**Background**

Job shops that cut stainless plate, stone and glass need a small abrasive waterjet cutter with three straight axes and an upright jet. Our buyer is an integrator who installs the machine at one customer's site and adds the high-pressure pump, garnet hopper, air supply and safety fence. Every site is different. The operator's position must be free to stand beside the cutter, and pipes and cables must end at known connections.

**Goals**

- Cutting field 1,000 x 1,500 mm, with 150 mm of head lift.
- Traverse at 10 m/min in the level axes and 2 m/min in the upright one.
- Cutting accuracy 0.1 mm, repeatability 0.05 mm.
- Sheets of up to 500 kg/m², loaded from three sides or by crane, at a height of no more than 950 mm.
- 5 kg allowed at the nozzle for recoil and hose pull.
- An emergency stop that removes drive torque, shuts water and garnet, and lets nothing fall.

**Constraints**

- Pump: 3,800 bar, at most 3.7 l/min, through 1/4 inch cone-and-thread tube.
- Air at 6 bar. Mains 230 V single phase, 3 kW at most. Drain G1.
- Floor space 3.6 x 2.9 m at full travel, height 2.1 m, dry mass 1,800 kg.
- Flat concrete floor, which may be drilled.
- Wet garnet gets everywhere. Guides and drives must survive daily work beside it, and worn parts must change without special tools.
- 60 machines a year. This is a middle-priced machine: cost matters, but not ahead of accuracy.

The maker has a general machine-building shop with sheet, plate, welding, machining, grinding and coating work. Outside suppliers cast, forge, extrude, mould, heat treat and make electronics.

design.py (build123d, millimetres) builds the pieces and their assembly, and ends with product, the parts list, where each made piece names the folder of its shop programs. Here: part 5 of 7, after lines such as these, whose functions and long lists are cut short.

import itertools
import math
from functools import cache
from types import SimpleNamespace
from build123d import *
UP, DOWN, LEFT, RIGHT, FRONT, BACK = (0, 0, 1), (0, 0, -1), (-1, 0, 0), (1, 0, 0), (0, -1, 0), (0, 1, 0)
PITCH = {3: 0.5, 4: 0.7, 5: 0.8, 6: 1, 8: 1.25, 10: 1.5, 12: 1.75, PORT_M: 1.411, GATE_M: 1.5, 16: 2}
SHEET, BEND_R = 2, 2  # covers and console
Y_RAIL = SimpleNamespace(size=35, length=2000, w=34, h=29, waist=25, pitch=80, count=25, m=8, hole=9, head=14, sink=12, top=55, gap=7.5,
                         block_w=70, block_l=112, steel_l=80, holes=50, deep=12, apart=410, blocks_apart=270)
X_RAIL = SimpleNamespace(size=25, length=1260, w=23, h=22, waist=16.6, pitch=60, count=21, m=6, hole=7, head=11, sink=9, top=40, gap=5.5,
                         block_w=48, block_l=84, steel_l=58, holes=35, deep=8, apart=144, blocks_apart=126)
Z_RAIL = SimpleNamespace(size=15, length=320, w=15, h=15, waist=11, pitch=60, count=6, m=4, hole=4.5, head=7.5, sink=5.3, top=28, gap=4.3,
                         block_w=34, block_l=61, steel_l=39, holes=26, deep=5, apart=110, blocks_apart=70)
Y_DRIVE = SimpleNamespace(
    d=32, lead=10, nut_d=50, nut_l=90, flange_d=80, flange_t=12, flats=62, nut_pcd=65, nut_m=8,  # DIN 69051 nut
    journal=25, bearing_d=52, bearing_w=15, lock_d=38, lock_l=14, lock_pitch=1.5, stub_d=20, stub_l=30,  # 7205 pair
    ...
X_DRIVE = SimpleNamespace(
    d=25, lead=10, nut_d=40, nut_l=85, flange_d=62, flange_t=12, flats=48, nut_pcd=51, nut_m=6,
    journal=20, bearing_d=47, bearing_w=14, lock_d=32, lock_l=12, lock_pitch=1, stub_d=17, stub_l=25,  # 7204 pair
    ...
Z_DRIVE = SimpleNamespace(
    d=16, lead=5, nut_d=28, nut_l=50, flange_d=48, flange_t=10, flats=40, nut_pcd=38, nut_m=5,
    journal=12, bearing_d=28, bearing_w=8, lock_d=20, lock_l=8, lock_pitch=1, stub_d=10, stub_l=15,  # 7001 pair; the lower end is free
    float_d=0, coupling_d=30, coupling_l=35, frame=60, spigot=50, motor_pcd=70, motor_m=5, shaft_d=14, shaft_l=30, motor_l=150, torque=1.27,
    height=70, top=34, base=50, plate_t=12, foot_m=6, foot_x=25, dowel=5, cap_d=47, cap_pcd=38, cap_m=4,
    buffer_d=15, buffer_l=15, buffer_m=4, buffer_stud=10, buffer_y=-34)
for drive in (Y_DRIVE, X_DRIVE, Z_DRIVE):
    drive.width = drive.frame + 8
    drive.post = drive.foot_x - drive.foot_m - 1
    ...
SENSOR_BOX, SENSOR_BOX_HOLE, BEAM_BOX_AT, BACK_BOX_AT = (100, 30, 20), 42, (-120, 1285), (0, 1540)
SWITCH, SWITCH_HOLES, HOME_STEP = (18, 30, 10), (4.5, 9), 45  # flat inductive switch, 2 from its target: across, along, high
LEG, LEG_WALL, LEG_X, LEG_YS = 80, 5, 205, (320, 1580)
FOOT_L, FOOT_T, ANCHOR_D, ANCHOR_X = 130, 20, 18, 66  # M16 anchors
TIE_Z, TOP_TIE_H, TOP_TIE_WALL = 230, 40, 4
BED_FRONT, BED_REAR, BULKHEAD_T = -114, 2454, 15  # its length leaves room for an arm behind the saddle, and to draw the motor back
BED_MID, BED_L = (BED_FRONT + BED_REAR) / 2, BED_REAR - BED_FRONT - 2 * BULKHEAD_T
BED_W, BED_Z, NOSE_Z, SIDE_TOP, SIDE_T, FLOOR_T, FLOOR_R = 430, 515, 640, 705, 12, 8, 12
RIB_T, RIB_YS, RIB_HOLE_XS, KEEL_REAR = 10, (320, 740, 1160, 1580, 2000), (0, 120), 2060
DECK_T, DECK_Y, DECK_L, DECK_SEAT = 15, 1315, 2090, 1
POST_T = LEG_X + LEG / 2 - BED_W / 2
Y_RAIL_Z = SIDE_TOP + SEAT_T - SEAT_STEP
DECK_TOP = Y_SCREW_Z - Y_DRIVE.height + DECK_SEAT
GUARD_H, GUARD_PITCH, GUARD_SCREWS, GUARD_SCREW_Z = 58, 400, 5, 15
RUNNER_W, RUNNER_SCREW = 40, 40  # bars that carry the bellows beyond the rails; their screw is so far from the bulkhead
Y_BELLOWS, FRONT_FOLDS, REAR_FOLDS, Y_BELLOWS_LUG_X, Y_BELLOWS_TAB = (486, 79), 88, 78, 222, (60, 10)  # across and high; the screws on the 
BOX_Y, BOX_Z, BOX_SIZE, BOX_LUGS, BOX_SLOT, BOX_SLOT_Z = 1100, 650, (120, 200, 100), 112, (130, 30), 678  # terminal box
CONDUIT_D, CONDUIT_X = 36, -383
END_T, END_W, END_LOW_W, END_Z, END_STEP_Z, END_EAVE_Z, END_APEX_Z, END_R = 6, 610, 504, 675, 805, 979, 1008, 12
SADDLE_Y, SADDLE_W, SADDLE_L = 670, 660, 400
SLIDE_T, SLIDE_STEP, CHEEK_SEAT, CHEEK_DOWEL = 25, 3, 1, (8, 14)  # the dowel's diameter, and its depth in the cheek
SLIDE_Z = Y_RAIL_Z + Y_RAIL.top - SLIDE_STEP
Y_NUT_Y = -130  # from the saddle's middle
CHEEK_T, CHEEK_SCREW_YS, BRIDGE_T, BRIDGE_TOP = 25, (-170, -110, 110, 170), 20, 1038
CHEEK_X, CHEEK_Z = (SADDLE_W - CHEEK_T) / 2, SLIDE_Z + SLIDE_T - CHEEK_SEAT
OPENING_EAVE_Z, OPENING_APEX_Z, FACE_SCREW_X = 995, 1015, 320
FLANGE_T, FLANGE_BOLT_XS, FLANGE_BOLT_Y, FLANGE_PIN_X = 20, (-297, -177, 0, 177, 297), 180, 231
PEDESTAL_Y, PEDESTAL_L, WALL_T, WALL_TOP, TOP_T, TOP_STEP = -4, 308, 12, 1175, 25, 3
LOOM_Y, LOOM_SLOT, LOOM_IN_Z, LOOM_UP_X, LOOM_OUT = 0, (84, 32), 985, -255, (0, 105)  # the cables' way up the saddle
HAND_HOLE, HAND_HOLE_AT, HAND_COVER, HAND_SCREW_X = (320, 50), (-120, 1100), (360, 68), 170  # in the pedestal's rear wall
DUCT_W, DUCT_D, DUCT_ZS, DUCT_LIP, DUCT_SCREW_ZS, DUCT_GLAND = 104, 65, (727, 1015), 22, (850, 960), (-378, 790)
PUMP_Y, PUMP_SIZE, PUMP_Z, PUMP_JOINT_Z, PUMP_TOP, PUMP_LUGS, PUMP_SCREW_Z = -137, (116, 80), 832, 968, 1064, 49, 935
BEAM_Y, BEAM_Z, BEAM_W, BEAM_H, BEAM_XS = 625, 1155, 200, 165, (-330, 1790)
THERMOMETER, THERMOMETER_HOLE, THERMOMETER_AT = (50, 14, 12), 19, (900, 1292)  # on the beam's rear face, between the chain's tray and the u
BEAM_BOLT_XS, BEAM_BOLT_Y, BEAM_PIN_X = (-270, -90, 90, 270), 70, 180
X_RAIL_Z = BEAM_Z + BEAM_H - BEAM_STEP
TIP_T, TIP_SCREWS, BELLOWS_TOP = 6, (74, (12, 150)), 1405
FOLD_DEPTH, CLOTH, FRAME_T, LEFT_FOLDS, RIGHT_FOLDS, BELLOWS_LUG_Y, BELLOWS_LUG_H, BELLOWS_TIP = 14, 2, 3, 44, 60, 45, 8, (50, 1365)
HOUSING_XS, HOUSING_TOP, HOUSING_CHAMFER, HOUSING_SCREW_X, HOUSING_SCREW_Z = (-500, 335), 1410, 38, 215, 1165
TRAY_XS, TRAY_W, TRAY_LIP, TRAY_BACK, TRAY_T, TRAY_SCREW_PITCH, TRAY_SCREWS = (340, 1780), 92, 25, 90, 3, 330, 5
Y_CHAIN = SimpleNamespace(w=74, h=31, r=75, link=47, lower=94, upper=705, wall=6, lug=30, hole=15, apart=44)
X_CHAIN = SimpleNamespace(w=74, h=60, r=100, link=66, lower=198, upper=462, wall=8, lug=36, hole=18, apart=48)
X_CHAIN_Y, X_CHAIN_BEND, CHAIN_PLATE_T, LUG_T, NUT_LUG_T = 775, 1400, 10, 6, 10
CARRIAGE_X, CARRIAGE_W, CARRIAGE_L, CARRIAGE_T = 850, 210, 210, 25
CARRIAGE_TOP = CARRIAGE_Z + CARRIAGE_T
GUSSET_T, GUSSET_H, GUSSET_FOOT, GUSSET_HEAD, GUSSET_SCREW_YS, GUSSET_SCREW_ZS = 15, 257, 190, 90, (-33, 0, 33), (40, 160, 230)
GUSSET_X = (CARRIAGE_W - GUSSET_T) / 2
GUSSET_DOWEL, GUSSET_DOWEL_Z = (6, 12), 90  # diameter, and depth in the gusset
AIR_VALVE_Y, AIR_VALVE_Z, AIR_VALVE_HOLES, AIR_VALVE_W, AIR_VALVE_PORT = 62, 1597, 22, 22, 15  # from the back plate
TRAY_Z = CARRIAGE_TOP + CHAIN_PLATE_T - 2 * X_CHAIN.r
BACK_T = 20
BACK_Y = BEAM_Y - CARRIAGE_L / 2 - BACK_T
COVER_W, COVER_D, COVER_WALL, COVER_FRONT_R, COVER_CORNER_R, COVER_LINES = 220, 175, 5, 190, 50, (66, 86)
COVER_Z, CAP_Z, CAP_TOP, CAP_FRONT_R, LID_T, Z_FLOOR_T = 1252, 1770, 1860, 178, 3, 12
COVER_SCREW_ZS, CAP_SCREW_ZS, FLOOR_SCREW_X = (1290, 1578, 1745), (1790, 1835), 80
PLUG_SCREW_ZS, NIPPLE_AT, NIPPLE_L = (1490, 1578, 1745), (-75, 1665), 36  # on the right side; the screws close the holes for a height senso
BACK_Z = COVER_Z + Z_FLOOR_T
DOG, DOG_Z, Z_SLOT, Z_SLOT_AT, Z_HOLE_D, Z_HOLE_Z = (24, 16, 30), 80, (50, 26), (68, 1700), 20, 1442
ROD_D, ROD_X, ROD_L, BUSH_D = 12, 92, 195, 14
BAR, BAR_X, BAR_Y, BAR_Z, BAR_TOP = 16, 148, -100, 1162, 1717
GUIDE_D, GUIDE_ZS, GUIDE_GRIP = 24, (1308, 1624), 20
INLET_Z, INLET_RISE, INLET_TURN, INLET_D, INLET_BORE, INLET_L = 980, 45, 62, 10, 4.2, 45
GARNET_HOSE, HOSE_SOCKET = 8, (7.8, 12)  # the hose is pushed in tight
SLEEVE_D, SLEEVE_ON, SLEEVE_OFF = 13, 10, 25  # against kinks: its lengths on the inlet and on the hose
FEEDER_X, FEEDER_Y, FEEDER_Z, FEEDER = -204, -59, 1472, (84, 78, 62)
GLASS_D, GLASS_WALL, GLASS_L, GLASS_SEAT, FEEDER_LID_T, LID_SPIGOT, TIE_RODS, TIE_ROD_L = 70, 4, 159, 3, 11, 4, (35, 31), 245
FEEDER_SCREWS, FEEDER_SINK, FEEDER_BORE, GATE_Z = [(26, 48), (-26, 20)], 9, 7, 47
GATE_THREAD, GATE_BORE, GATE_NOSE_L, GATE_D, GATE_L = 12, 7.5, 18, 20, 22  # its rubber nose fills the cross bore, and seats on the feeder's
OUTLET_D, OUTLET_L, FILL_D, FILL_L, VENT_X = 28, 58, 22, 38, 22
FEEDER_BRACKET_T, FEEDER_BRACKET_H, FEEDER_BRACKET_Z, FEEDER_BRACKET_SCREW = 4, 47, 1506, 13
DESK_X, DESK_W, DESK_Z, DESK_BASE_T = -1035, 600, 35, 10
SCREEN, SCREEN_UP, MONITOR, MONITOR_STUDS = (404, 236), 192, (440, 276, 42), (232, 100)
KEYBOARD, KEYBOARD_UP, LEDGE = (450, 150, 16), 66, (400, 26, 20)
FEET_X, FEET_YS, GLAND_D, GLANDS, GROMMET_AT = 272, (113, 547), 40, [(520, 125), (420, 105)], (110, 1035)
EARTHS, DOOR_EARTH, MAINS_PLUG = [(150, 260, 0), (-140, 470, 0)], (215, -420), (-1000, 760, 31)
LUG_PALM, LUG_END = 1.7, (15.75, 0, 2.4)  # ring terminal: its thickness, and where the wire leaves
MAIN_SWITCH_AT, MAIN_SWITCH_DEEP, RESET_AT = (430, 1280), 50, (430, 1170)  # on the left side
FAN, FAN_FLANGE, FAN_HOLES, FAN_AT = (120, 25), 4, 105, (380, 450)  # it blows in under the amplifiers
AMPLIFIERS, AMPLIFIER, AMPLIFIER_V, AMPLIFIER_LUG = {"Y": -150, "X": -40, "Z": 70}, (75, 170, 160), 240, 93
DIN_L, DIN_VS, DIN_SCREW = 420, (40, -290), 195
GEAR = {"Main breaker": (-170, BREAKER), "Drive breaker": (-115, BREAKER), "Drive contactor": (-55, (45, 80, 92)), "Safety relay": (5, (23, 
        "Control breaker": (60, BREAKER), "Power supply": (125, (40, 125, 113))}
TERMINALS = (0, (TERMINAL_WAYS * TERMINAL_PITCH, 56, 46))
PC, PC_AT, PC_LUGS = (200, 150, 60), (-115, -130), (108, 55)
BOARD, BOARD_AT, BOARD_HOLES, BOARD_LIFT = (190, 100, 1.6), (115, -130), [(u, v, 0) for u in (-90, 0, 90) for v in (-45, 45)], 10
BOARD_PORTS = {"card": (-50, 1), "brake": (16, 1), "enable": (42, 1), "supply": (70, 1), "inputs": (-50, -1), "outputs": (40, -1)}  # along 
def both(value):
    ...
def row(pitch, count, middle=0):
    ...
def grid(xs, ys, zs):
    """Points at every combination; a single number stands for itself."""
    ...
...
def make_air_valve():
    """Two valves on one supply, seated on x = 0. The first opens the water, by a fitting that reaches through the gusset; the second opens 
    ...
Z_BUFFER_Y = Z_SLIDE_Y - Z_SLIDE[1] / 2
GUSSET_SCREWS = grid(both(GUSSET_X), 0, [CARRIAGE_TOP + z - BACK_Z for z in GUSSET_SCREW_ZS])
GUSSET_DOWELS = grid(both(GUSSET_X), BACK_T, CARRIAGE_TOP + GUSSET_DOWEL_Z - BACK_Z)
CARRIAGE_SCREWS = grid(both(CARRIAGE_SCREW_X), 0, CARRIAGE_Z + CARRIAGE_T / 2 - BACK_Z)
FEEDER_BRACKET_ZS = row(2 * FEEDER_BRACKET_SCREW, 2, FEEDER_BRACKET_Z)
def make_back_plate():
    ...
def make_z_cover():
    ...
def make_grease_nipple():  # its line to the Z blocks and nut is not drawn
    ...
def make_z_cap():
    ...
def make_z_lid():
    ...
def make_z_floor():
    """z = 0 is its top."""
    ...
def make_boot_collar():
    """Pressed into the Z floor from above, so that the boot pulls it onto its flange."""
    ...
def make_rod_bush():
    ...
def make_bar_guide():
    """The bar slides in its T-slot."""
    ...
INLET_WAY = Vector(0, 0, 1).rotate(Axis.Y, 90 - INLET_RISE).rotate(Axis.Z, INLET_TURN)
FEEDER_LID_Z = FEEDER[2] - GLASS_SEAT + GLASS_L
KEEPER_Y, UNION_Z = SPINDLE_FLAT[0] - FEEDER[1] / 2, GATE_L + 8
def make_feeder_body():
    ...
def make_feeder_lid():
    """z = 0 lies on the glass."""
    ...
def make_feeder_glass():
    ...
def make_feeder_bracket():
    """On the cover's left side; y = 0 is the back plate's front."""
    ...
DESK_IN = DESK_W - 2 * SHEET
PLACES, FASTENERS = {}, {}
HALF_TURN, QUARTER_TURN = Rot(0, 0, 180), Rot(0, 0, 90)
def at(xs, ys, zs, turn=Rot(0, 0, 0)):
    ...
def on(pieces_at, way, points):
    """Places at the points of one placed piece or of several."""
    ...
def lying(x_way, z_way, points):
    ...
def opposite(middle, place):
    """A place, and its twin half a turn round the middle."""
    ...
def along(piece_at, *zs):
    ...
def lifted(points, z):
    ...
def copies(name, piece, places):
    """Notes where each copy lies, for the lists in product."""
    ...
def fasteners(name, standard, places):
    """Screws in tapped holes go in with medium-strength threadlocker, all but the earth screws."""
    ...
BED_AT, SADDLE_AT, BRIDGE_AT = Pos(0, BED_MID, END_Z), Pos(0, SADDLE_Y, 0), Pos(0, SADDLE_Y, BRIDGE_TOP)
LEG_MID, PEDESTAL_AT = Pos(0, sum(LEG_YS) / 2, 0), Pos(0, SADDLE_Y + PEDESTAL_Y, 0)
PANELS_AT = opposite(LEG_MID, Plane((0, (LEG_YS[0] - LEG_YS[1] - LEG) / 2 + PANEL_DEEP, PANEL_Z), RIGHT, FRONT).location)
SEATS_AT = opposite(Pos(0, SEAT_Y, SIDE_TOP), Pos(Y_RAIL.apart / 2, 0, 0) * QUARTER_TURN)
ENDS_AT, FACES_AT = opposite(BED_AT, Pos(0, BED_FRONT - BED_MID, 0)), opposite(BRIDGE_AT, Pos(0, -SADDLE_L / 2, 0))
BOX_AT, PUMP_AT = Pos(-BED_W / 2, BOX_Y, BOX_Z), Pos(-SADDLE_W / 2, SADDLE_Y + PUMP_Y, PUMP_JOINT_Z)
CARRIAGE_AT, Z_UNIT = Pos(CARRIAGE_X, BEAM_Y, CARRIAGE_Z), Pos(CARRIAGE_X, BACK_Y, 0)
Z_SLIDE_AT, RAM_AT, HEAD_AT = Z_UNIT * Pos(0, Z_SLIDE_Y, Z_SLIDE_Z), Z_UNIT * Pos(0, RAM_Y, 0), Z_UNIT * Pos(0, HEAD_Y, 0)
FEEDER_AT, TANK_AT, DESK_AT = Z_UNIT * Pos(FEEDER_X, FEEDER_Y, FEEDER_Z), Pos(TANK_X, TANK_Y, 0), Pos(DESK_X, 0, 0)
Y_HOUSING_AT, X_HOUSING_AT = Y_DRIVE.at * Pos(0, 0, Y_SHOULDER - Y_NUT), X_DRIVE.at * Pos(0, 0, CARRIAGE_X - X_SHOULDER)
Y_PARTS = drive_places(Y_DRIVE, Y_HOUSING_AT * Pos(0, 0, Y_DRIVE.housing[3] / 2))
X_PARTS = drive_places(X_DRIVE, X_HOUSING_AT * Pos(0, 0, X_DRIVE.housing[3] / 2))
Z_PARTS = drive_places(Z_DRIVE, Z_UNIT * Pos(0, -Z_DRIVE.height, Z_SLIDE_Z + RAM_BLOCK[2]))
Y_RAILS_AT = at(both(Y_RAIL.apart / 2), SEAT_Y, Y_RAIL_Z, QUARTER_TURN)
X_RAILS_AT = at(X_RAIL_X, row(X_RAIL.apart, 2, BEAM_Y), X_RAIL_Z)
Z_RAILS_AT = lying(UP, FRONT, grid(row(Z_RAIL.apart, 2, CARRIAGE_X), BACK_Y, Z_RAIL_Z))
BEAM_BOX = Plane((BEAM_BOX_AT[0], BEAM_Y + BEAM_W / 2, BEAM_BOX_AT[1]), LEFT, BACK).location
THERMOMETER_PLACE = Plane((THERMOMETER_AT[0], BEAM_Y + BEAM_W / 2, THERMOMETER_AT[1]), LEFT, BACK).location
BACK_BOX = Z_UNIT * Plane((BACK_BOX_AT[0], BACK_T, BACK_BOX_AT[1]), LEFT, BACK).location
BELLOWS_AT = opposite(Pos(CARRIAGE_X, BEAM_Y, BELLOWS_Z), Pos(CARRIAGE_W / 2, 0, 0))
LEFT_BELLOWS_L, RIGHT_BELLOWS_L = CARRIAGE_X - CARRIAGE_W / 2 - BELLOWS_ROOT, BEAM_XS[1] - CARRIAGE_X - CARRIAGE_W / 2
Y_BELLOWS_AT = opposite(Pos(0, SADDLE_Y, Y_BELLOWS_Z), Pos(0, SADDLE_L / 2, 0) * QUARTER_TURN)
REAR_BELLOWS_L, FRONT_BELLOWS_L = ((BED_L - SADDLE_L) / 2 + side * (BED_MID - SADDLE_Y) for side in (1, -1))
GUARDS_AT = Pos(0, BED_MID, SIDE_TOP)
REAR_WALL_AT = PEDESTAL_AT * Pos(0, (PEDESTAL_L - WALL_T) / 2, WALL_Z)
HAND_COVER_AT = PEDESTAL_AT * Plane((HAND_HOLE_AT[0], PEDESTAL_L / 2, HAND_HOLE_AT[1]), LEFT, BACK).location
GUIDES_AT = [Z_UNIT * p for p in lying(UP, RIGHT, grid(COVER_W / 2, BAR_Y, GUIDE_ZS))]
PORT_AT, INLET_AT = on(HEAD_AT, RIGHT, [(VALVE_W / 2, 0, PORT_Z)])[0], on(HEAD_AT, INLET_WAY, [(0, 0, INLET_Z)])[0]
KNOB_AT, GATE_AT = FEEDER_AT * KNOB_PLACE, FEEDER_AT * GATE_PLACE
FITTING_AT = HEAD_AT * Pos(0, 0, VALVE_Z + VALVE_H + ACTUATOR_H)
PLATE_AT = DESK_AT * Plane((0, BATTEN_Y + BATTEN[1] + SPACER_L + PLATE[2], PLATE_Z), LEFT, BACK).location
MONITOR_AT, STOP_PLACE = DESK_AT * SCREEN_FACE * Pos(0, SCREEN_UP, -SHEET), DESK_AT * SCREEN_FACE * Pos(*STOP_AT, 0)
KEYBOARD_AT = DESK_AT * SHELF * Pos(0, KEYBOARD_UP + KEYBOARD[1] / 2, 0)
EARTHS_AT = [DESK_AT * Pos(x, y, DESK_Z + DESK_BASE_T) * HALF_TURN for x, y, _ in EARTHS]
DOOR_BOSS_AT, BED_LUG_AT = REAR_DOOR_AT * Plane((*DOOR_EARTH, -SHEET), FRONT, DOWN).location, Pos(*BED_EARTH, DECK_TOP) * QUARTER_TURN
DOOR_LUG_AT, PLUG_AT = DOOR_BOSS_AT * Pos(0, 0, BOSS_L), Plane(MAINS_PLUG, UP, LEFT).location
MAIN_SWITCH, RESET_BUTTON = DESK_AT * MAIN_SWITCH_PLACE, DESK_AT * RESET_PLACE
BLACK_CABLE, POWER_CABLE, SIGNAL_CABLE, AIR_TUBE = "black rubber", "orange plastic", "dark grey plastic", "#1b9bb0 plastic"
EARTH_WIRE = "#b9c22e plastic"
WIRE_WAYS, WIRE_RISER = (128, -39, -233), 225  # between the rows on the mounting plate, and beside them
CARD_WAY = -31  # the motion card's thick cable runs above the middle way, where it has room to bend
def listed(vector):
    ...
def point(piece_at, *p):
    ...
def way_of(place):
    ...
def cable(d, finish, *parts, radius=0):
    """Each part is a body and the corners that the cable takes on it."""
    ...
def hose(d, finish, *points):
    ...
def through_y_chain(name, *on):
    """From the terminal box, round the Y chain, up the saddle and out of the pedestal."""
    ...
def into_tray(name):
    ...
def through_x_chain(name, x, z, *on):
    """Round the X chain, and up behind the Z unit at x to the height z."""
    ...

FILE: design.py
def hoses():
    inlet, outlet = point(AIR_VALVE_AT, AIR_VALVE_W / 2, 16, 10), point(AIR_VALVE_AT, -GUSSET_T - 22, 0, 0)
    back_port, gate_port = point(AIR_VALVE_AT, 1.5 * AIR_VALVE_W, 16, -12), point(GATE_AT, 0, GATE_D / 2, 12)
    union_top, union_foot = point(GATE_AT, 20, 0, UNION_Z), point(GATE_AT, -20, 0, UNION_Z)
    actuator, spout, mouth = point(FITTING_AT, 0, 0, PUSH_IN_FITTING_H + PUSH_IN_FITTING_COLLAR), point(FEEDER_AT, 0, 0, -OUTLET_L), point(INLET_AT, 0, 0, INLET_L)
    sleeve, into = point(INLET_AT, 0, 0, INLET_L + SLEEVE_OFF), listed(-INLET_WAY)
    oil, nipple = point(PUMP_AT, -16, PUMP_SIZE[1] / 2 - 3, 30), (-Y_RAIL.apart / 2, SADDLE_Y - (Y_RAIL.blocks_apart - Y_RAIL.block_l) / 2, SLIDE_Z - 12)
    drop, behind, low = oil[1] + 15, nipple[1] + 16, nipple[2]
    return [cable(4, "#d8cfa8 plastic", ("saddle", [oil, (oil[0], drop, oil[2]), (oil[0], drop, low), (oil[0] + 40, drop, low), (nipple[0] - 50, behind, low), (nipple[0], behind, low), nipple])),
            cable(6, AIR_TUBE, *through_y_chain("Air", *into_tray("Air")), *through_x_chain("Air", inlet[0] - CARRIAGE_X, inlet[2], inlet)),
            hose(6, AIR_TUBE, ("carriage", outlet, LEFT), ("carriage", point(Z_UNIT, -330, 70, 1592), (-1, -0.3, 0)), ("carriage", point(Z_UNIT, -380, 10, 1592), FRONT),
                 ("carriage", point(Z_UNIT, -330, -48, 1580), (1, -0.3, -0.4)), ("carriage", union_top, DOWN)),
            # The tube that opens the garnet's gate hangs behind the arm, wide enough to pass over the root housing
            hose(8, AIR_TUBE, ("carriage", back_port, BACK), ("carriage", point(Z_UNIT, -100, 350, 1490), DOWN), ("carriage", point(Z_UNIT, -100, 375, 1410), (-0.2, 0.3, -1)),
                 ("carriage", point(Z_UNIT, -210, 410, 1350), LEFT), ("carriage", point(Z_UNIT, -312, 345, 1416), (0, -1, 0.2)),
                 ("carriage", point(Z_UNIT, -316, 160, 1422), (0, -1, 0.1)), ("carriage", point(Z_UNIT, -292, 20, 1492), (0.25, -1, 0.5)), ("carriage", gate_port, FRONT)),
            # The actuator's tube is cut 510 long and bows forward, so that it has 50 to spare at the lowest Z
            hose(6, AIR_TUBE, ("carriage", union_foot, DOWN), ("carriage", point(Z_UNIT, -222, -190, 1412), (0.4, -1, -0.2)), ("slide", point(Z_UNIT, -106, -268, 1363), (1, 0.1, -0.4)),
                 ("slide", point(Z_UNIT, -46, -253, 1329), (1, 0.4, -0.7)), ("slide", actuator, DOWN)),
            # The garnet hose has 640 between its sockets and bows out behind the head, so that it stays slack at the lowest Z
            hose(GARNET_HOSE, "#cfd2d0 plastic", ("carriage", spout, DOWN), ("carriage", point(Z_UNIT, -160, -78, 1340), (0.6, -0.3, -1)), ("carriage", point(Z_UNIT, -120, -80, 1228), (0.35, 0.35, -1)),
                 ("slide", point(Z_UNIT, -22, -21, 1118), (1, 0.1, -0.55)), ("slide", point(Z_UNIT, 52, -57, 1078), (0.45, -1, -0.35)), ("slide", sleeve, into), ("slide", mouth, into))]


def wire(d, height, start, end, finish=BLACK_CABLE, along=WIRE_WAYS):
    """On the mounting plate, from the edge of one unit along the nearest wire ways to the edge of another."""
    ways = [min(along, key=lambda way: abs(way - v)) for u, v in (start, end)]
    riser = math.copysign(WIRE_RISER, start[0] + end[0])
    corners = [start, (start[0], ways[0]), *([(riser, way) for way in ways] if ways[0] != ways[1] else []), (end[0], ways[1]), end]
    return cable(d, finish, ("base", [point(PLATE_AT, u, v, height) for u, v in dict.fromkeys(corners)]), radius=3 * d)

def console_cables():
    top = lambda name, u=0: (GEAR[name][0] + u, DIN_VS[0] + GEAR[name][1][1] / 2)
    foot = lambda name, u=0: (GEAR[name][0] + u, DIN_VS[0] - GEAR[name][1][1] / 2)
    amplifier = lambda axis, u: (AMPLIFIERS[axis] + u, AMPLIFIER_V - AMPLIFIER[1] / 2)
    strip = lambda u: (TERMINALS[0] + u, DIN_VS[1] + TERMINALS[1][1] / 2)
    computer = lambda u: (PC_AT[0] + u, PC_AT[1] + PC[1] / 2)
    board = lambda port: (BOARD_AT[0] + BOARD_PORTS[port][0], BOARD_AT[1] + BOARD_PORTS[port][1] * (BOARD[1] / 2 - 2))
    cables = [wire(9, 45, foot("Main breaker", -8), foot("Drive breaker", 8)), wire(9, 10, foot("Main breaker", 8), foot("Control breaker")),
              wire(8, 40, top("Drive breaker", -8), top("Drive contactor", -12)), wire(6, 45, top("Control breaker"), top("Power supply")),
              wire(5, 30, foot("Power supply", -12), computer(80)), wire(5, 40, foot("Power supply", -4), foot("Safety relay", 5)), wire(5, 16, foot("Power supply", 10), board("supply")),
              wire(5, 20, foot("Safety relay", -5), foot("Drive contactor")), wire(4, 16, foot("Safety relay"), board("enable")), wire(8, 16, computer(60), board("card"), SIGNAL_CABLE, [CARD_WAY]),
              wire(8, 16, board("inputs"), strip(board("inputs")[0]), SIGNAL_CABLE), wire(8, 16, board("outputs"), strip(79)),
              wire(5, 42, computer(-60), amplifier("Y", -28), SIGNAL_CABLE), wire(5, 70, amplifier("Y", 0), amplifier("X", -20), SIGNAL_CABLE),
              wire(5, 70, amplifier("X", 0), amplifier("Z", -20), SIGNAL_CABLE),
              wire(4, 30, foot("Drive contactor", 14), foot("Safety relay", -9)), wire(4, 16, amplifier("Z", 16), board("brake"), SIGNAL_CABLE),
              wire(5, 25, foot("Safety relay", 9), strip(120))]  # the stop's two channels, out to the gate switch and back
    for k, axis in enumerate(AMPLIFIERS):
        cables += [wire(6, 58, top("Drive contactor", (0, -18, 14)[k]), amplifier(axis, 4)), wire(9, 22, amplifier(axis, -18), strip(-50 + 36 * k), POWER_CABLE), wire(7, 11, amplifier(axis, -6), strip(-34 + 36 * k), SIGNAL_CABLE),
                   wire(5, 82, top("Safety relay", 7 * (k - 1)), amplifier(axis, 16))]

    def to_face(d, finish, corners, unit_face, reach):
        """From somewhere in the console to the front of a unit on the mounting plate."""
        end = point(PLATE_AT, *unit_face)
        return cable(d, finish, ("base", [*corners, (end[0], reach, corners[-1][2]), (end[0], reach, end[2]), end]))

    relay, supply, breaker = ((GEAR[name][0], DIN_VS[0], GEAR[name][1][2]) for name in ("Safety relay", "Power supply", "Main breaker"))
    stop, screen, keys = point(STOP_PLACE, EMERGENCY_STOP_BLOCK_W / 2, 0, -EMERGENCY_STOP_DEEP), point(MONITOR_AT, 120, -90, -MONITOR[2]), point(KEYBOARD_AT, KEYBOARD[0] / 2, KEYBOARD[1] / 2 - 12, 8)
    side, fan = DESK_X + DESK_W / 2, (DESK_X - DESK_IN / 2 + 12, FAN_AT[0], FAN_AT[1] - FAN[0] / 2)
    cables += [to_face(6, BLACK_CABLE, [stop, (stop[0], 360, stop[2] - 30)], relay, 360),
               to_face(7, BLACK_CABLE, [screen, (screen[0] - 100, 345, screen[2] - 30)], (PC_AT[0] + 6, PC_AT[1] + 20, PC[2]), 345),
               to_face(4, BLACK_CABLE, [keys, (side + 10, keys[1] - 10, keys[2]), (side + 32, keys[1] - 50, GROMMET_AT[1] - 60), (side + 32, GROMMET_AT[0], GROMMET_AT[1] - 60),
                                        (side + 32, *GROMMET_AT), (side - 40, *GROMMET_AT), (side - 40, 330, GROMMET_AT[1])], (PC_AT[0] - 30, PC_AT[1] + 20, PC[2]), 330),
               to_face(4, BLACK_CABLE, [fan, (fan[0], FAN_AT[0], fan[2] - 60)], supply, FAN_AT[0])]
    line_in, line_out, reset = point(MAIN_SWITCH, 12, 0, -MAIN_SWITCH_DEEP), point(MAIN_SWITCH, -12, 0, -MAIN_SWITCH_DEEP), point(RESET_BUTTON, *INDUSTRIAL_PUSH_BUTTON_BLOCKS, 0, -INDUSTRIAL_PUSH_BUTTON_DEPTH)
    cables += [to_face(9, BLACK_CABLE, [line_in], (TERMINALS[0] + 68, DIN_VS[1], TERMINALS[1][2]), line_in[1]), to_face(9, BLACK_CABLE, [line_out], breaker, line_out[1]),
               to_face(5, BLACK_CABLE, [reset], (relay[0], relay[1] + 14, relay[2]), reset[1])]
    (earth, strap), strip_face = (point(lug, *LUG_END) for lug in EARTHS_AT), [point(PLATE_AT, TERMINALS[0] + u, DIN_VS[1], TERMINALS[1][2]) for u in (-68, -30, 30)]
    cables += [cable(4, EARTH_WIRE, ("base", [earth, (earth[0] - 20, *earth[1:]), (strip_face[0][0], earth[1], strip_face[0][2]), strip_face[0]])),
               hose(4, EARTH_WIRE, ("base", strap, LEFT), ("base", point(DESK_AT, -215, 430, 130), (0.2, -0.3, 1)), ("base", point(DESK_AT, -205, 440, 250), (0, 1, 0.4)),
                    ("rear door", point(DOOR_LUG_AT, *LUG_END), UP))]
    (loom_y, loom_z), (mains_y, mains_z), loom, mains = *GLANDS, strip_face[1], strip_face[2]
    cables.append(cable(CONDUIT_D, "black plastic", ("base", [loom, (loom[0], loom_y, loom_z), (side + 95, loom_y, loom_z), (-470, 750, 78), (-362, 960, 105), (-362, BOX_Y, 250), (CONDUIT_X, BOX_Y, 500),
                                                             (CONDUIT_X, BOX_Y, BOX_Z - 15)]), radius=3 * CONDUIT_D))
    cables.append(cable(CONDUIT_D, "black plastic", ("base", [mains, (mains[0], mains_y, mains_z), (side + 40, mains_y, mains_z), (side + 165, mains_y - 10, 25), (side + 165, 680, 19), (side - 60, *MAINS_PLUG[1:]), MAINS_PLUG]),
                        radius=3 * CONDUIT_D))
    return cables


# ---------------------------------------------------------------- Lists

STEEL, SHEET_STEEL, ALUMINIUM, EXTRUSION, STAINLESS = "mild steel S235", "steel DC01", "aluminium 6061-T6", "aluminium 6063-T6", "stainless steel 304"
GALVANISED, TOUGH_STEEL, HEAD_STEEL, PRESSURE_STEEL = "galvanised steel DX51D", "steel C45", "stainless steel 316", "stainless steel 420"
BODY_STEEL = "stainless steel 15-5PH"  # aged to H1025
SHEET_ALUMINIUM, ACETAL = "aluminium 5052-H32", "acetal (POM)"
GREY, SILVER, BLACK = "#d5d9da paint", "#dcdddf paint", "#1c1c1e paint"


def made(material, finish, *names, **more):
    return {name: {"folder": name.lower().replace(" ", "_"), "material": material, "finish": finish, **more} for name in names}


def bought(what, material, finish, grams, *names, **more):
    return {name: {"bought": what, "material": material, "finish": finish, "grams": grams, **more} for name in names}


def thread(male, d, zs, pitch=0):
    return {"male": male, "d": d, "pitch": pitch or PITCH[d], "from": [0, 0, zs[0]], "to": [0, 0, zs[1]]}


def tapped(way, points, m, depth):
    return [{"male": False, "d": m, "pitch": PITCH[m], "from": listed(p), "to": listed(Vector(p) - Vector(way) * depth)} for p in points]


def axis_units(axis, rail, drive, ratings, grams):
    """The bought parts of one axis."""
    guide = f"profile rail and carriage {rail.size}, standard, {rail.length} long, {ratings['guide']}"
    screw = f"ball screw and nut {drive.d} x {drive.lead}, thread {drive.thread:.0f} long, {ratings['screw']}, ends machined"
    motor, bearing = f"AC servo motor {drive.frame} mm, 220 V, {ratings['motor']}, 17-bit encoder", f"angular contact ball bearing {ratings['bearing']}, paired, sealed"
    lock = (-2 * drive.bearing_w, -drive.journal_l)
    units = {
        **bought(guide, "bearing steel", "ground steel", grams["rail"], f"{axis} rail"),
        **bought(guide, "bearing steel", "ground steel", grams["block"], f"{axis} block", threads=tapped(UP, grid(both(rail.holes / 2), both(rail.holes / 2), rail.top), rail.m, rail.deep)),
        **bought(screw, "bearing steel", "ground steel", grams["screw"], f"{axis} ball screw", threads=[thread(True, drive.journal, lock, drive.lock_pitch)]),
        **bought(screw, "bearing steel", "ground steel", grams["nut"], f"{axis} ball nut"),
        **bought(bearing, "bearing steel", "ground steel", grams["ring"], f"{axis} bearing inner"),
        **bought(bearing, "bearing steel", "ground steel", 2 * grams["ring"], f"{axis} bearing outer"),
        **bought(f"self-locking shaft nut M{drive.journal} x {drive.lock_pitch}", TOUGH_STEEL, "blackened steel", grams["ring"], f"{axis} lock nut",
                 threads=[thread(False, drive.journal, (0, -drive.lock_l), drive.lock_pitch)]),
        **bought(f"bellows coupling {drive.coupling_d} x {drive.coupling_l}, clamp hubs {drive.stub_d} and {drive.shaft_d}", "aluminium", "aluminium", grams["coupling"], f"{axis} coupling"),
        **bought(motor, "aluminium", BLACK, grams["motor"], f"{axis} motor"),
        **bought(motor, TOUGH_STEEL, "steel", grams["rotor"], f"{axis} motor rotor"),
        **bought(f"rubber buffer {drive.buffer_d} x {drive.buffer_l}, stud M{drive.buffer_m} x {drive.buffer_stud}", "rubber", "black rubber", drive.buffer_d, f"{axis} buffer",
                 threads=[thread(True, drive.buffer_m, (0, -drive.buffer_stud))]),
        **bought("inductive proximity switch, flat, 24 V PNP NC, 4 mm", "PBT-GF30", "#e07b1a plastic", 20, f"{axis} switch"),
        f"{axis} bearing cap": {"folder": f"{axis.lower()}_bearing_cap", "material": TOUGH_STEEL, "finish": "blackened steel"}}
    if drive.float_d:
        units |= {f"{axis} end bearing {ring}": {"bought": f"BEARING {ratings['end bearing']}"} for ring in ("inner", "outer")}
        units |= bought(f"external circlip DIN 471 {drive.journal} x 1.2", "spring steel", "blackened steel", round(0.065 * drive.journal, 1), f"{axis} circlip", flexible=True)
    return units


def every(*names):
    return [f"{name}-{k + 1}" for name in names for k in range(len(PLACES[name]))]


def between(first, last):
    names = list(PLACES)
    return every(*names[names.index(first):names.index(last) + 1])


def joined(how, *pairs):
    """Each copy of the first piece, to the nearest copy of the second."""
    joins = []
    for name, other in pairs:
        for copy, place in zip(every(name), PLACES[name]):
            nearest = min(zip(every(other), PLACES[other]), key=lambda c: (c[1].position - place.position).length)
            joins.append([copy, nearest[0], how])
    return joins


def put(way, travel, *names):
    """One step for each piece named."""
    return [{"put": [name] if name[0] == "@" or name not in PLACES else every(name), "from": listed(way), "travel": travel} for name in names]


def put_together(way, travel, *names):
    """The parts of one bought unit."""
    return [{"put": list(group), "from": listed(way), "travel": travel} for group in zip(*[every(name) for name in names])]


def fit(*names, travel=120, way=UP):
    """Each copy comes along an axis of its own; those that share a direction go in one step."""
    steps = []
    for name in names:
        ways = [tuple(listed((place * Pos(*way)).position - place.position)) for place in PLACES[name]]
        steps += [{"put": [c for c, w in zip(every(name), ways) if w == one], "from": list(one), "travel": travel} for one in dict.fromkeys(ways)]
    return steps


def thread_on(copy_names, *path):
    return [{"put": copy_names, "path": [list(move) for move in path]}]


def group(name, *steps):
    return [{"group": name, "steps": [step for some in steps for step in some]}]


def drive_steps(axis, drive, housing):
    """A screw drive is built on the bench, from the screw outward."""
    nose, name = Vector(way_of(drive.at)), lambda piece: f"{axis} {piece}"
    reach, side = drive.thread + 150, (drive.at * Pos(*BACK)).position - drive.at.position
    steps = [put_together(nose, 100, name("ball screw"), name("ball nut")), *housing, fit(name("nut screw"), travel=40), put(-nose, 150, name("bearing cap")),
             put_together(-nose, 120, name("bearing inner"), name("bearing outer")), put(-nose, 120, name("motor bracket")), fit(name("cap screw"), travel=30),
             thread_on(every(name("lock nut")), listed(-nose * (drive.lock_l + drive.stub_l + 4)), listed(side * 120)), put(-nose, 120, name("coupling")),
             put_together(-nose, 80, name("motor"), name("motor rotor")), fit(name("motor screw"), travel=40), put(nose, 30, name("buffer-1"))]
    if drive.float_d:
        steps += [put_together(nose, 40, name("end bearing inner"), name("end bearing outer")), put(nose, 20, name("circlip")),
                  group(name("support"), put(UP, 100, name("screw support")), put(-nose, 30, name("buffer-2"))), put(nose, 80, "@" + name("support"))]
    return group(name("drive"), *steps)


if __name__ == "__main__":
    assembly = Compound(children=[
        *copies("Foot plate", make_foot_plate(), at(LEG_X, LEG_YS, 0) + at(-LEG_X, LEG_YS, 0, HALF_TURN)),  # Foot plate
        *copies("Leg", make_leg(), at(both(LEG_X), LEG_YS[0], (FOOT_T + BED_Z) / 2, HALF_TURN) + at(both(LEG_X), LEG_YS[1], (FOOT_T + BED_Z) / 2)),  # Leg
        *copies("Lower tie", make_lower_tie(), lying(BACK, RIGHT, grid(0, LEG_YS, TIE_Z))),  # Lower tie
        *copies("Stretcher", make_stretcher(), lying(LEFT, BACK, grid(both(LEG_X), sum(LEG_YS) / 2, TIE_Z))),  # Stretcher
        *copies("Panel frame", make_panel_frame(), PANELS_AT),  # Panel frame
        *copies("Upper tie", make_upper_tie(), lying(BACK, RIGHT, grid(0, LEG_YS, BED_Z - TOP_TIE_H / 2))),  # Upper tie
        *copies("Bed floor", make_bed_floor(), Pos(0, BED_MID, BED_Z)),  # Bed floor
        *copies("Bed rib", make_bed_rib(), at(0, RIB_YS, (BED_Z + FLOOR_T + DECK_TOP - DECK_T) / 2)),  # Bed rib
        *copies("Chain trough", make_chain_trough(), TROUGH_AT),  # Chain trough
        *copies("Bed deck", make_bed_deck(), DECK_AT),  # Bed deck
        *copies("Bed side left", make_bed_side_left(), Pos((SIDE_T - BED_W) / 2, BED_MID, BED_Z)),  # Bed side left
        *copies("Bed side right", make_bed_side_right(), Pos((BED_W - SIDE_T) / 2, BED_MID, BED_Z)),  # Bed side right
        *copies("Leg post", make_leg_post(), at(both((BED_W + POST_T) / 2), LEG_YS, BED_Z)),  # Leg post
        *copies("Rail seat", make_rail_seat(), SEATS_AT),  # Rail seat
        *copies("Front runner", make_front_runner(), at(both(SEAT_EDGE - RUNNER_W / 2), BED_MID + (FRONT_RUNNER_L - BED_L) / 2, SIDE_TOP)),  # Front runner
        *copies("Rear runner", make_rear_runner(), at(both(SEAT_EDGE - RUNNER_W / 2), BED_MID + (BED_L - REAR_RUNNER_L) / 2, SIDE_TOP)),  # Rear runner
        *copies("Bulkhead", make_bulkhead(), opposite(BED_AT, Pos(0, -(BED_L + BULKHEAD_T) / 2, 0))),  # Bulkhead
        *copies("Leg panel", make_leg_panel(), PANELS_AT),  # Leg panel
        *fasteners("Panel screw", "ISO7380 M5x8", on(PANELS_AT, UP, lifted(PANEL_SCREWS, SHEET))),  # Panel screw
        *copies("Y rail", make_rail(Y_RAIL), Y_RAILS_AT),  # Y rail
        *fasteners("Y rail screw", "ISO4762 M8x35", on(Y_RAILS_AT, UP, rail_holes(Y_RAIL, Y_RAIL.h - Y_RAIL.sink))),  # Y rail screw
        *copies("Rail guard", make_rail_guard(), on(GUARDS_AT, UP, grid(both(SEAT_EDGE + SHEET / 2), 0, 0))),  # Rail guard
        *fasteners("Guard screw", "ISO7380 M5x10", [p for way in (LEFT, RIGHT) for p in on(GUARDS_AT, way, grid(way[0] * (SEAT_EDGE + SHEET), GUARD_SCREW_YS, GUARD_SCREW_Z))]),  # Guard screw
        *copies("Y switch", make_switch(), Y_SWITCHES),  # Y switch
        *fasteners("Y switch screw", "ISO4762 M3x12", on(Y_SWITCHES, UP, switch_holes(SWITCH[2] - 4))),  # Y switch screw
        *copies("Y motor bracket", make_y_motor_bracket(), Y_DRIVE.at),  # Y motor bracket
        *copies("Y bearing outer", make_outer_ring(Y_DRIVE.journal, Y_DRIVE.bearing_d, Y_DRIVE.bearing_w), Y_PARTS.bearings),  # Y bearing outer
        *copies("Y bearing cap", make_y_bearing_cap(), Y_DRIVE.at),  # Y bearing cap
        *fasteners("Y cap screw", "ISO4762 M5x16", Y_PARTS.cap_screws),  # Y cap screw
        *copies("Y motor", make_servo(Y_DRIVE), Y_PARTS.motor),  # Y motor
        *fasteners("Y motor screw", "ISO4762 M8x25", Y_PARTS.motor_screws),  # Y motor screw
        *copies("Y screw support", make_y_screw_support(), Y_PARTS.far),  # Y screw support
        *copies("Y end bearing outer", make_outer_ring(Y_DRIVE.journal, Y_DRIVE.float_d, Y_DRIVE.float_w), Y_PARTS.far),  # Y end bearing outer
        *copies("Y buffer", make_buffer(Y_DRIVE), Y_PARTS.buffer + Y_PARTS.far_buffer),  # Y buffer
        *fasteners("Y dowel", "ISO2338 8x24", Y_PARTS.dowels),  # Y dowel
        *fasteners("Y foot screw", "ISO4762 M10x40", Y_PARTS.foot_screws),  # Y foot screw
        *fasteners("Y chain foot screw", "ISO4762 M5x12", on(Y_CHAIN_AT, UP, chain_holes(Y_CHAIN, "lower", LUG_T - Y_CHAIN.r - Y_CHAIN.h / 2))),  # Y chain foot screw
        *copies("Bed lug", make_lug(), BED_LUG_AT),  # Bed lug
        *fasteners("Bed lug screw", "ISO7380 M5x12", along(BED_LUG_AT, LUG_PALM)),  # Bed lug screw
        *copies("Bed edge guard", make_edge_guard(BOX_SLOT, SIDE_T), lying(BACK, LEFT, [(-BED_W / 2, BOX_Y, BOX_SLOT_Z)])),  # Bed edge guard
        *copies("Terminal box", make_terminal_box(), BOX_AT),  # Terminal box
        *fasteners("Terminal box screw", "ISO4762 M6x16", on(BOX_AT, LEFT, grid(-4, both(BOX_LUGS), BOX_SLOT_Z - BOX_Z))),  # Terminal box screw
        *fasteners("Bellows bulkhead screw", "ISO7380 M4x12", on(opposite(BED_AT, Pos(0, FRAME_T - BED_L / 2, 0)), BACK, Y_BELLOWS_LUGS)),  # Bellows bulkhead screw
        *copies("Way cover", make_way_cover(), opposite(BED_AT, Pos(0, 0, 0))),  # Way cover
        *fasteners("Way cover screw", "ISO7380 M5x10", [BED_AT * p for y in both((BED_L + BULKHEAD_T) / 2) for p in cover_screws(y)]),  # Way cover screw
        *copies("End plate", make_end_plate(), ENDS_AT),  # End plate
        *fasteners("End plate washer", "ISO7089 M10", on(ENDS_AT, FRONT, [(x, -END_T, z) for x, _, z in END_BOLTS])),  # End plate washer
        *fasteners("End plate bolt", "ISO4017 M10x20", on(ENDS_AT, FRONT, [(x, -END_T - WASHER[10][2], z) for x, _, z in END_BOLTS])),  # End plate bolt
        *copies("Y ball screw", make_ball_screw(Y_DRIVE), Y_DRIVE.at),  # Y ball screw
        *copies("Y bearing inner", make_inner_ring(Y_DRIVE.journal, Y_DRIVE.bearing_d, Y_DRIVE.bearing_w), Y_PARTS.bearings),  # Y bearing inner
        *copies("Y lock nut", make_lock_nut(Y_DRIVE), Y_PARTS.lock),  # Y lock nut
        *copies("Y end bearing inner", make_inner_ring(Y_DRIVE.journal, Y_DRIVE.float_d, Y_DRIVE.float_w), Y_PARTS.far),  # Y end bearing inner
        *copies("Y circlip", make_circlip(Y_DRIVE), Y_PARTS.circlip),  # Y circlip
        *copies("Y coupling", make_coupling(Y_DRIVE), Y_PARTS.coupling),  # Y coupling
        *copies("Y motor rotor", make_servo_rotor(Y_DRIVE), Y_PARTS.motor),  # Y motor rotor
        *copies("Slide plate", make_slide_plate(), SLIDE_AT),  # Slide plate
        *copies("Y block", make_rail_block(Y_RAIL), at(both(Y_RAIL.apart / 2), row(Y_RAIL.blocks_apart, 2, SADDLE_Y), Y_RAIL_Z, QUARTER_TURN)),  # Y block
        *fasteners("Y block screw", "ISO4762 M8x30", on(SLIDE_AT, UP, grid(*block_holes(Y_RAIL)[::-1], SLIDE_T))),  # Y block screw
        *copies("Y nut housing", make_y_nut_housing(), Y_HOUSING_AT),  # Y nut housing
        *copies("Y ball nut", make_ball_nut(Y_DRIVE), Y_PARTS.nut),  # Y ball nut
        *fasteners("Y nut screw", "ISO4762 M8x25", Y_PARTS.nut_screws),  # Y nut screw
        *fasteners("Y housing screw", "ISO4762 M10x40", on(SLIDE_AT, UP, grid(both(Y_DRIVE.housing_holes[0]), row(2 * Y_DRIVE.housing_holes[1], 2, Y_NUT_Y), SLIDE_T))),  # Y housing screw
        *copies("Y drag chain", make_drag_chain(Y_CHAIN), Y_CHAIN_AT),  # Y drag chain
        *fasteners("Y chain head screw", "ISO4762 M5x35", on(Y_CHAIN_AT, UP, chain_holes(Y_CHAIN, "upper", Y_CHAIN.r + Y_CHAIN.h / 2 + SLIDE_T))),  # Y chain head screw
        *fasteners("Y chain nut", "ISO10511 M5", [Y_CHAIN_AT * p for p in lying(RIGHT, DOWN, chain_holes(Y_CHAIN, "upper", Y_CHAIN.r + Y_CHAIN.h / 2 - NUT_LUG_T + NYLOC_H[5]))]),  # Y chain nut
        *copies("Rear bellows", make_y_bellows(REAR_BELLOWS_L, REAR_FOLDS), Y_BELLOWS_AT[0]),  # Rear bellows
        *copies("Front bellows", make_y_bellows(FRONT_BELLOWS_L, FRONT_FOLDS), Y_BELLOWS_AT[1]),  # Front bellows
        *fasteners("Bellows tab screw", "ISO7380 M4x10", on(SLIDE_AT, UP, lifted(Y_BELLOWS_SCREWS, SLIDE_T + FRAME_T))),  # Bellows tab screw
        *copies("Saddle skirt", make_saddle_skirt(), SLIDE_AT),  # Saddle skirt
        *fasteners("Skirt screw", "ISO7380 M5x10", on(SLIDE_AT, DOWN, lifted(SKIRT_SCREWS, -SHEET))),  # Skirt screw
        *fasteners("Cheek dowel", "ISO2338 8x35", on(SADDLE_AT, DOWN, grid(both(CHEEK_X), 0, CHEEK_Z + CHEEK_DOWEL[1]))),  # Cheek dowel
        *copies("Cheek left", make_cheek_left(), Pos(-CHEEK_X, SADDLE_Y, CHEEK_Z)),  # Cheek left
        *copies("Cheek right", make_cheek_right(), Pos(CHEEK_X, SADDLE_Y, CHEEK_Z)),  # Cheek right
        *copies("Bridge", make_bridge(), BRIDGE_AT),  # Bridge
        *copies("Cheek edge guard", make_edge_guard(LOOM_SLOT, CHEEK_T), lying(BACK, LEFT, [(-SADDLE_W / 2, SADDLE_Y + LOOM_Y, LOOM_IN_Z)])),  # Cheek edge guard
        *copies("Bridge edge guard", make_edge_guard(LOOM_SLOT, BRIDGE_T), BRIDGE_AT * Pos(LOOM_UP_X, LOOM_Y, 0) * QUARTER_TURN),  # Bridge edge guard
        *fasteners("Cheek screw", "ISO4762 M10x30", on(SLIDE_AT, DOWN, grid(both(CHEEK_X), CHEEK_SCREW_YS, 11))),  # Cheek screw
        *copies("Saddle face", make_saddle_face(), FACES_AT),  # Saddle face
        *fasteners("Face screw", "ISO7380 M4x8", on(FACES_AT, FRONT, grid(both(FACE_SCREW_X), -SHEET, -BRIDGE_T / 2))),  # Face screw
        *copies("Cable duct", make_cable_duct(), SADDLE_AT * Pos(-SADDLE_W / 2, LOOM_Y, DUCT_ZS[0])),  # Cable duct
        *fasteners("Duct screw", "ISO7380 M5x10", on(SADDLE_AT, LEFT, grid(-SADDLE_W / 2 - SHEET, DUCT_SCREW_YS, DUCT_SCREW_ZS))),  # Duct screw
        *copies("Duct grommet", make_rubber_grommet_grommet(), on(SADDLE_AT, FRONT, [(DUCT_GLAND[0], LOOM_Y - DUCT_W / 2, DUCT_GLAND[1])])),  # Duct grommet
        *copies("Oil pump", make_oil_pump(), PUMP_AT),  # Oil pump
        *copies("Oil tank", make_oil_tank(), PUMP_AT),  # Oil tank
        *fasteners("Oil pump screw", "ISO4762 M6x12", on(PUMP_AT, LEFT, grid(-4, both(PUMP_LUGS), PUMP_SCREW_Z - PUMP_JOINT_Z))),  # Oil pump screw
        *copies("Pedestal flange", make_pedestal_flange(), BRIDGE_AT),  # Pedestal flange
        *copies("Pedestal end", make_pedestal_end(), opposite(PEDESTAL_AT, Pos((SADDLE_W - WALL_T) / 2, 0, WALL_Z))),  # Pedestal end
        *copies("Pedestal top", make_pedestal_top(), BEAM_AT),  # Pedestal top
        *copies("Pedestal wall", make_pedestal_wall(), PEDESTAL_AT * Pos(0, (WALL_T - PEDESTAL_L) / 2, WALL_Z)),  # Pedestal wall
        *copies("Pedestal rear", make_pedestal_rear(), REAR_WALL_AT),  # Pedestal rear
        *copies("Hand cover", make_hand_cover(), HAND_COVER_AT),  # Hand cover
        *fasteners("Hand cover screw", "ISO7380 M5x10", on(HAND_COVER_AT, UP, grid(both(HAND_SCREW_X), 0, SHEET))),  # Hand cover screw
        *fasteners("Flange washer", "ISO7089 M12", on(BRIDGE_AT, UP, lifted(FLANGE_BOLTS, FLANGE_T))),  # Flange washer
        *fasteners("Flange bolt", "ISO4762 M12x40", on(BRIDGE_AT, UP, lifted(FLANGE_BOLTS, FLANGE_T + WASHER[12][2]))),  # Flange bolt
        *fasteners("Flange dowel", "ISO2338 8x60", on(BRIDGE_AT, UP, lifted(FLANGE_PINS, -15))),  # Flange dowel
        *copies("Beam", make_beam(), BEAM_AT),  # Beam
        *fasteners("Beam dowel", "ISO2338 10x40", on(BEAM_AT, UP, grid(both(BEAM_PIN_X), BEAM_BOLT_Y, -20))),  # Beam dowel

        *fasteners("Beam bolt", "ISO4762 M16x45", on(BEAM_AT, DOWN, grid(BEAM_BOLT_XS, both(BEAM_BOLT_Y), TOP_STEP - TOP_T))),  # Beam bolt
        *copies("X rail", make_rail(X_RAIL), X_RAILS_AT),  # X rail
        *fasteners("X rail screw", "ISO4762 M6x25", on(X_RAILS_AT, UP, rail_holes(X_RAIL, X_RAIL.h - X_RAIL.sink))),  # X rail screw
        *copies("X switch", make_switch(), X_SWITCHES),  # X switch
        *fasteners("X switch screw", "ISO4762 M3x12", on(X_SWITCHES, UP, switch_holes(SWITCH[2] - 4))),  # X switch screw
        *copies("X motor bracket", make_x_motor_bracket(), X_DRIVE.at),  # X motor bracket
        *copies("X bearing outer", make_outer_ring(X_DRIVE.journal, X_DRIVE.bearing_d, X_DRIVE.bearing_w), X_PARTS.bearings),  # X bearing outer
        *copies("X bearing cap", make_x_bearing_cap(), X_DRIVE.at),  # X bearing cap
        *fasteners("X cap screw", "ISO4762 M4x16", X_PARTS.cap_screws),  # X cap screw
        *copies("X motor", make_servo(X_DRIVE), X_PARTS.motor),  # X motor
        *fasteners("X motor screw", "ISO4762 M6x20", X_PARTS.motor_screws),  # X motor screw
        *copies("X screw support", make_x_screw_support(), X_PARTS.far),  # X screw support
        *copies("X end bearing outer", make_outer_ring(X_DRIVE.journal, X_DRIVE.float_d, X_DRIVE.float_w), X_PARTS.far),  # X end bearing outer
        *copies("X buffer", make_buffer(X_DRIVE), X_PARTS.buffer + X_PARTS.far_buffer),  # X buffer
        *fasteners("X dowel", "ISO2338 6x24", X_PARTS.dowels),  # X dowel
        *fasteners("X foot screw", "ISO4762 M8x35", X_PARTS.foot_screws),  # X foot screw
        *copies("Beam sensor box", make_sensor_box(), BEAM_BOX),  # Beam sensor box
        *fasteners("Beam box screw", "ISO4762 M4x25", on(BEAM_BOX, UP, grid(both(SENSOR_BOX_HOLE), 0, SENSOR_BOX[2] - 5))),  # Beam box screw
        *copies("Beam thermometer", make_beam_thermometer(), THERMOMETER_PLACE),  # Beam thermometer
        *fasteners("Thermometer screw", "ISO7380 M4x20", on(THERMOMETER_PLACE, UP, grid(both(THERMOMETER_HOLE), 0, THERMOMETER[2]))),  # Thermometer screw
        *copies("Chain tray", make_chain_tray(), Pos(sum(TRAY_XS) / 2, BEAM_Y + BEAM_W / 2, TRAY_Z)),  # Chain tray
        *fasteners("Tray screw", "ISO7380 M5x12", on(BEAM_AT * Pos(0, TRAY_T, 0), BACK, BEAM_TRAY_SCREWS)),  # Tray screw
        *fasteners("X chain foot screw", "ISO7380 M5x16", on(X_CHAIN_AT, UP, chain_holes(X_CHAIN, "lower", LUG_T - X_CHAIN.r - X_CHAIN.h / 2))),  # X chain foot screw
        *fasteners("X chain nut", "ISO10511 M5", on(X_CHAIN_AT, DOWN, chain_holes(X_CHAIN, "lower", -TRAY_T - X_CHAIN.r - X_CHAIN.h / 2))),  # X chain nut
        *copies("Tip plate", make_tip_plate(), Pos(BEAM_XS[1], BEAM_Y, BEAM_Z)),  # Tip plate
        *fasteners("Tip screw", "ISO7380 M6x16", on(BEAM_AT, RIGHT, grid(BEAM_XS[1] + TIP_T, both(TIP_SCREWS[0]), TIP_SCREWS[1]))),  # Tip screw
        *fasteners("Bellows tip screw", "ISO7380 M4x8", on(BEAM_AT, LEFT, grid(BEAM_XS[1] - FRAME_T, both(BELLOWS_TIP[0]), BELLOWS_TIP[1] - BEAM_Z))),  # Bellows tip screw
        *fasteners("Bellows root screw", "ISO7380 M4x10", on(X_DRIVE.at, BACK, grid(both(BELLOWS_LUG_Y / 3), X_DRIVE.top + FRAME_T, -X_DRIVE.plate - X_DRIVE.plate_t / 2))),  # Bellows root screw
        *copies("Housing wrap", make_housing_wrap(), PEDESTAL_AT * Pos(0, 0, BEAM_Z)),  # Housing wrap
        *copies("Housing side", make_housing_side(), at(0, row(PEDESTAL_L + SHEET, 2, SADDLE_Y + PEDESTAL_Y), BEAM_Z)),  # Housing side
        *copies("Housing end", make_housing_end(), PEDESTAL_AT * Pos(HOUSING_XS[1], PEDESTAL_L / 2, HOUSING_TOP)),  # Housing end
        *fasteners("Housing screw", "ISO7380 M5x10", on(opposite(PEDESTAL_AT, Pos(0, -PEDESTAL_L / 2 - SHEET, 0)), FRONT, grid(both(HOUSING_SCREW_X), 0, HOUSING_SCREW_Z))),  # Housing screw
        *copies("X ball screw", make_ball_screw(X_DRIVE), X_DRIVE.at),  # X ball screw
        *copies("X bearing inner", make_inner_ring(X_DRIVE.journal, X_DRIVE.bearing_d, X_DRIVE.bearing_w), X_PARTS.bearings),  # X bearing inner
        *copies("X lock nut", make_lock_nut(X_DRIVE), X_PARTS.lock),  # X lock nut
        *copies("X end bearing inner", make_inner_ring(X_DRIVE.journal, X_DRIVE.float_d, X_DRIVE.float_w), X_PARTS.far),  # X end bearing inner
        *copies("X circlip", make_circlip(X_DRIVE), X_PARTS.circlip),  # X circlip
        *copies("X coupling", make_coupling(X_DRIVE), X_PARTS.coupling),  # X coupling
        *copies("X motor rotor", make_servo_rotor(X_DRIVE), X_PARTS.motor),  # X motor rotor
        *copies("Carriage plate", make_carriage_plate(), CARRIAGE_AT),  # Carriage plate
        *copies("X block", make_rail_block(X_RAIL), at(row(X_RAIL.blocks_apart, 2, CARRIAGE_X), row(X_RAIL.apart, 2, BEAM_Y), X_RAIL_Z)),  # X block
        *fasteners("X block screw", "ISO4762 M6x25", on(CARRIAGE_AT, UP, grid(*block_holes(X_RAIL), CARRIAGE_T - 7))),  # X block screw
        *copies("X nut housing", make_x_nut_housing(), X_HOUSING_AT),  # X nut housing
        *copies("X ball nut", make_ball_nut(X_DRIVE), X_PARTS.nut),  # X ball nut
        *fasteners("X nut screw", "ISO4762 M6x20", X_PARTS.nut_screws),  # X nut screw
        *fasteners("X housing screw", "ISO4762 M8x35", on(CARRIAGE_AT, UP, grid(both(X_DRIVE.housing_holes[1]), both(X_DRIVE.housing_holes[0]), CARRIAGE_T))),  # X housing screw
        *copies("Gusset", make_gusset(), at(row(2 * GUSSET_X, 2, CARRIAGE_X), BACK_Y + BACK_T, CARRIAGE_TOP)),  # Gusset
        *fasteners("Gusset foot screw", "ISO4762 M8x40", on(CARRIAGE_AT, DOWN, grid(both(GUSSET_X), GUSSET_SCREW_YS, 0))),  # Gusset foot screw
        *copies("Air valve", make_air_valve(), AIR_VALVE_AT),  # Air valve
        *fasteners("Air valve screw", "ISO4762 M4x25", on(AIR_VALVE_AT, LEFT, grid(-GUSSET_T, 0, both(AIR_VALVE_HOLES)))),  # Air valve screw
        *copies("Chain plate", make_chain_plate(), CARRIAGE_AT * Pos(0, 0, CARRIAGE_T)),  # Chain plate
        *fasteners("Chain plate screw", "ISO4762 M6x20", on(CARRIAGE_AT, UP, lifted(CHAIN_PLATE_HOLES, CARRIAGE_T + CHAIN_PLATE_T))),  # Chain plate screw
        *copies("X drag chain", make_drag_chain(X_CHAIN), X_CHAIN_AT),  # X drag chain
        *fasteners("X chain head screw", "ISO4762 M5x16", on(X_CHAIN_AT, UP, chain_holes(X_CHAIN, "upper", LUG_T + X_CHAIN.r - X_CHAIN.h / 2))),  # X chain head screw
        *copies("Right bellows", make_bellows(RIGHT_BELLOWS_L, RIGHT_FOLDS, root=False), BELLOWS_AT[0]),  # Right bellows
        *copies("Left bellows", make_bellows(LEFT_BELLOWS_L, LEFT_FOLDS, root=True), BELLOWS_AT[1]),  # Left bellows
        *fasteners("Bellows lug screw", "ISO7380 M4x10", on(BELLOWS_AT, RIGHT, grid(FRAME_T, both(BELLOWS_LUG_Y), BELLOWS_TOP - BELLOWS_Z + BELLOWS_LUG_H))),  # Bellows lug screw
        *copies("Back plate", make_back_plate(), BACK_AT),  # Back plate
        *copies("Back edge guard", make_edge_guard(Z_SLOT, BACK_T), lying(UP, FRONT, [(CARRIAGE_X + Z_SLOT_AT[0], BACK_Y, Z_SLOT_AT[1])])),  # Back edge guard
        *fasteners("Back plate screw", "ISO4762 M8x35", on(BACK_AT, FRONT, CARRIAGE_SCREWS)),  # Back plate screw
        *fasteners("Gusset screw", "ISO4762 M6x35", on(BACK_AT, FRONT, GUSSET_SCREWS)),  # Gusset screw
        *fasteners("Gusset dowel", "ISO2338 6x30", on(BACK_AT * Pos(0, GUSSET_DOWEL[1], 0), FRONT, GUSSET_DOWELS)),  # Gusset dowel
        *copies("Carriage sensor box", make_sensor_box(), BACK_BOX),  # Carriage sensor box
        *fasteners("Carriage box screw", "ISO4762 M4x25", on(BACK_BOX, UP, grid(both(SENSOR_BOX_HOLE), 0, SENSOR_BOX[2] - 5))),  # Carriage box screw
        *copies("Z rail", make_rail(Z_RAIL), Z_RAILS_AT),  # Z rail
        *fasteners("Z rail screw", "ISO4762 M4x20", on(Z_RAILS_AT, UP, rail_holes(Z_RAIL, Z_RAIL.h - Z_RAIL.sink))),  # Z rail screw
        *copies("Z switch", make_switch(), Z_SWITCHES),  # Z switch
        *fasteners("Z switch screw", "ISO4762 M3x12", on(Z_SWITCHES, UP, switch_holes(SWITCH[2] - 4))),  # Z switch screw
        *copies("Z motor bracket", make_z_motor_bracket(), Z_DRIVE.at),  # Z motor bracket
        *copies("Z bearing outer", make_outer_ring(Z_DRIVE.journal, Z_DRIVE.bearing_d, Z_DRIVE.bearing_w), Z_PARTS.bearings),  # Z bearing outer
        *copies("Z bearing cap", make_z_bearing_cap(), Z_DRIVE.at),  # Z bearing cap
        *fasteners("Z cap screw", "ISO4762 M4x16", Z_PARTS.cap_screws),  # Z cap screw
        *copies("Z motor", make_servo(Z_DRIVE), Z_PARTS.motor),  # Z motor
        *fasteners("Z motor screw", "ISO4762 M5x20", Z_PARTS.motor_screws),  # Z motor screw
        *copies("Z buffer", make_buffer(Z_DRIVE), Z_PARTS.buffer + on(BACK_AT, UP, [(0, Z_BUFFER_Y, 0)])),  # Z buffer
        *fasteners("Z dowel", "ISO2338 5x24", Z_PARTS.dowels),  # Z dowel
        *fasteners("Z foot screw", "ISO4762 M6x65", Z_PARTS.foot_screws),  # Z foot screw
        *copies("Z floor", make_z_floor(), BACK_AT),  # Z floor
        *fasteners("Z floor screw", "ISO4762 M6x25", on(BACK_AT, DOWN, grid(both(FLOOR_SCREW_X), BACK_T / 2, -Z_FLOOR_T))),  # Z floor screw
        *copies("Rod bush", make_rod_bush(), Z_UNIT * Pos(ROD_X, BAR_Y, BACK_Z)),  # Rod bush
        *copies("Boot collar", make_boot_collar(), along(RAM_AT, COVER_Z)),  # Boot collar
        *copies("Z cover", make_z_cover(), Z_UNIT * Pos(0, 0, COVER_Z)),  # Z cover
        *copies("Z cap", make_z_cap(), Z_UNIT * Pos(0, 0, CAP_Z)),  # Z cap
        *copies("Z lid", make_z_lid(), Z_UNIT * Pos(0, 0, CAP_TOP - LID_T)),  # Z lid
        *fasteners("Z cover screw", "ISO7380 M5x16", on(opposite(Z_UNIT * Pos(0, BACK_T / 2, 0), Pos(COVER_W / 2, 0, 0)), RIGHT, grid(0, 0, COVER_SCREW_ZS + CAP_SCREW_ZS))),  # Z cover screw
        *fasteners("Plug washer", "ISO7089 M8", on(Z_UNIT, RIGHT, grid(COVER_W / 2, BAR_Y, PLUG_SCREW_ZS))),  # Plug washer
        *fasteners("Plug screw", "ISO4762 M8x10", on(Z_UNIT, RIGHT, grid(COVER_W / 2 + WASHER[8][2], BAR_Y, PLUG_SCREW_ZS))),  # Plug screw
        *copies("Grease nipple", make_grease_nipple(), on(Z_UNIT, RIGHT, [(COVER_W / 2, *NIPPLE_AT)])),  # Grease nipple
        *copies("Bar guide", make_bar_guide(), GUIDES_AT),  # Bar guide
        *fasteners("Guide screw", "ISO4762 M5x25", on(GUIDES_AT, UP, [(0, 0, GUIDE_GRIP)])),  # Guide screw
        *copies("Feeder bracket", make_feeder_bracket(), Z_UNIT * Pos(0, 0, FEEDER_BRACKET_Z)),  # Feeder bracket
        *fasteners("Feeder bracket screw", "ISO4762 M5x20", on(Z_UNIT, LEFT, grid(-COVER_W / 2 - FEEDER_BRACKET_T, BACK_T / 2, FEEDER_BRACKET_ZS))),  # Feeder bracket screw
        *copies("Feeder body", make_feeder_body(), FEEDER_AT),  # Feeder body
        *fasteners("Feeder screw", "ISO4762 M5x80", on(FEEDER_AT, FRONT, [(x, FEEDER_SINK - FEEDER[1] / 2, z) for x, z in FEEDER_SCREWS])),  # Feeder screw
        *fasteners("Feeder nut", "ISO10511 M5", on(FEEDER_AT, BACK, [(x, FEEDER[1] / 2 + FEEDER_BRACKET_T, z) for x, z in FEEDER_SCREWS])),  # Feeder nut
        *copies("Feeder glass", make_feeder_glass(), along(FEEDER_AT, FEEDER[2] - GLASS_SEAT)),  # Feeder glass
        *copies("Feeder lid", make_feeder_lid(), along(FEEDER_AT, FEEDER_LID_Z)),  # Feeder lid
